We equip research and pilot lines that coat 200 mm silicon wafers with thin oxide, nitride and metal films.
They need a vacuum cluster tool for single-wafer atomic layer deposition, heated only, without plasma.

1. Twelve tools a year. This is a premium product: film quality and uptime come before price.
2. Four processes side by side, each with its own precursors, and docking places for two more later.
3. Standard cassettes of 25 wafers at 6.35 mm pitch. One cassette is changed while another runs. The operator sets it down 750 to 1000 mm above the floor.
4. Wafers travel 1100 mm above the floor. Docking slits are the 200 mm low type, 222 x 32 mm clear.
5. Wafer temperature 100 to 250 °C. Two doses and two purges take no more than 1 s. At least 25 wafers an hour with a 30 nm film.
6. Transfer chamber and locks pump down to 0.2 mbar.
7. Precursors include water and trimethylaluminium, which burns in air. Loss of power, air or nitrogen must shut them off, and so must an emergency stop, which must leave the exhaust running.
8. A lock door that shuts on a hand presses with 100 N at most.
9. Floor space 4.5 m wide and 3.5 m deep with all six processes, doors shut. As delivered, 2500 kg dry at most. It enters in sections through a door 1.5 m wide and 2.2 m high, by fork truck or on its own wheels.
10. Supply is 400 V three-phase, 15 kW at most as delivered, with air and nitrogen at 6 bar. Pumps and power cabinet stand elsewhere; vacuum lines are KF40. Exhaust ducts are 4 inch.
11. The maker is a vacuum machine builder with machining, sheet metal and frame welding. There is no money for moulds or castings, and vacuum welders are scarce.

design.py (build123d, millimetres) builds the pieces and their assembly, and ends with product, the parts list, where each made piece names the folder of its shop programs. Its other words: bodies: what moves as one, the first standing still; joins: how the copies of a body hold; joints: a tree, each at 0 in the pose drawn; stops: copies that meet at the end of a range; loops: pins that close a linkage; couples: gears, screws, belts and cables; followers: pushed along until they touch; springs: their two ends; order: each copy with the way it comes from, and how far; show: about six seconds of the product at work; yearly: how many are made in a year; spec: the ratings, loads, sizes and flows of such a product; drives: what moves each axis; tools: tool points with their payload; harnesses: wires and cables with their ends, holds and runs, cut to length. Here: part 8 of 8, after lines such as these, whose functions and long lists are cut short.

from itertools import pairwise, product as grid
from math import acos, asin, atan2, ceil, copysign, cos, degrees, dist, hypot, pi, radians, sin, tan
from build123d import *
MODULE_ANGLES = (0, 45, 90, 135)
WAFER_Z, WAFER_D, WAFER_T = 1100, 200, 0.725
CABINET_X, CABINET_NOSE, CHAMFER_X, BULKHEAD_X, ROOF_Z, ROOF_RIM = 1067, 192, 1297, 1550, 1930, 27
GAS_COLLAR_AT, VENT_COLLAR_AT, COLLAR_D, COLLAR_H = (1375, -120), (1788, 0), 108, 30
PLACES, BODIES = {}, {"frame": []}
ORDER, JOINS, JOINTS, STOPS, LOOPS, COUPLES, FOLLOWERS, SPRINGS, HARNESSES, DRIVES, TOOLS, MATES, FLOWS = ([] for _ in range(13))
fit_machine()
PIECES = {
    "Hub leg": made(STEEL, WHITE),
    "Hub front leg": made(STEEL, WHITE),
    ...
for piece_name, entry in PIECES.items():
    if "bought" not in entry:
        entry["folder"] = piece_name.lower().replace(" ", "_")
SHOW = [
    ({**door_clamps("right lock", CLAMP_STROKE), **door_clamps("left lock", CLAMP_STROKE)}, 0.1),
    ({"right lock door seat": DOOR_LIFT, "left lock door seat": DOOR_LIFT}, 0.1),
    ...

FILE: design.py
# Supplies. Power cabinet and pumps stand apart; air and nitrogen come at 6 bar, and the process nitrogen is let down to 2.
#   400Y/230 V 16 A   each module's inlet > 5x2.5 > main breaker > contactor > heater relays, and main breaker > power supply
#   24 V 10 A         each module's power supply > terminal strip, controller and safety relay; the relay feeds contactor coil and valve driver board
#   230 V 6 A         3x1 > hub controller, with its own switch, fuse, four 48 V drives and 24 V
#   24 V stop loop    power cabinet > the five stop buttons in series; open, it drops every supply and the torque of the hub's drives
# Loads of a module                       drive or input                         cable
#   chuck heater 1500 W                   heater relays                          3x1 silicone
#   wall heaters 2 x 400 W, lid 300 W     heater relays                          3x1 silicone each
#   canister jackets 2 x 150 W            heater relays                          3x1 silicone each
#   precursor lines 100 W                 heater relays                          2x1 self-limiting heating cable
#   pilots of the fast valves, 4 x 0.1 A  controller > valve driver board        2x0.25 each
#   valve island 8 W: pins, pump valve,
#   canisters' outlet and purge valves    controller, fed by the safety relay    5x0.25
#   flow controllers, reactor gauge       controller                             4x0.25 screened each
#   exhaust monitor                       controller and safety relay            6x0.25 screened
#   flame detector                        safety relay                           4x0.14
#   chuck thermocouple and cut-out        controller and safety relay            4x0.22, one pair type K
#   wall and lid thermocouples            controller                             2x0.22 type K each
#   pin switches, air pressure switch     controller                             4x0.25 each
#   stop button                           safety relay                           2x0.25
#   guard locks of the gas doors          safety relay; the controller unlocks   4x0.14 each
# Loads of hub and locks
#   robot motors, 2 x 2 A                 hub controller                         12x0.34 screened each, with encoder
#   elevator motors with brakes, 2 x 2 A  hub controller                         12x0.34 screened each, with encoder
#   hub valve island 20 W                 hub controller                         5x0.25
#   vent valves                           hub controller                         2x0.25 each
#   vacuum gauges                         hub controller                         4x0.25 screened each
#   gate and door switches                hub controller                         4x0.25 each
#   stop button on the left lock          hub controller > stop loop             2x0.25, then 4x0.25
#   lid interlock                         hub controller: teaching speed only    4x0.14
#   safety switches of the lock doors     hub controller: elevator's torque off  4x0.14 each
#   wafer sensors, limit switches         hub controller                         4x0.14 each
product = {
    "name": "Cluster single-wafer ALD system",
    "yearly": 12,
    "pieces": PIECES,
    "bodies": BODIES,
    "joins": JOINS,
    "joints": JOINTS,
    "stops": STOPS,
    "loops": LOOPS,
    "couples": COUPLES,
    "followers": FOLLOWERS,
    "springs": SPRINGS,
    "harnesses": HARNESSES,
    "drives": DRIVES,
    "tools": TOOLS,
    "order": ORDER,
    "show": [{"move": move, "seconds": seconds} for move, seconds in SHOW],
    "spec": {
        "grams": 2200000,
        "size": [None, None, ROOF_Z + COLLAR_H],
        "mates": MATES,
        "flows": FLOWS,
        "vacuum": ["Hub chamber-1", "Hub lid-1", "Lock chamber right-1", "Lock chamber left-1", *[f"Reactor body-{k + 1}" for k in range(len(MODULE_ANGLES))]],
        "wetted": [f"{piece}-{k + 1}" for piece in ("Valve manifold", "Reactor lid", "Showerhead", "Chuck", "Reactor body") for k in range(len(MODULE_ANGLES))],
        "hot": {f"{piece}-{k + 1}": heat for piece, heat in (("Chuck heater", 350), ("Wall heater", 180), ("Lid heater", 150)) for k in range(len(PLACES.get(piece, ())))},
        "meets": ["TMA", "H2O", "N2"],
        "mbar": 0.13, "bake_c": 150, "wafer": WAFER_D, "range_c": [80, 300], "volts": 400, "watts": 13000,
    },
}
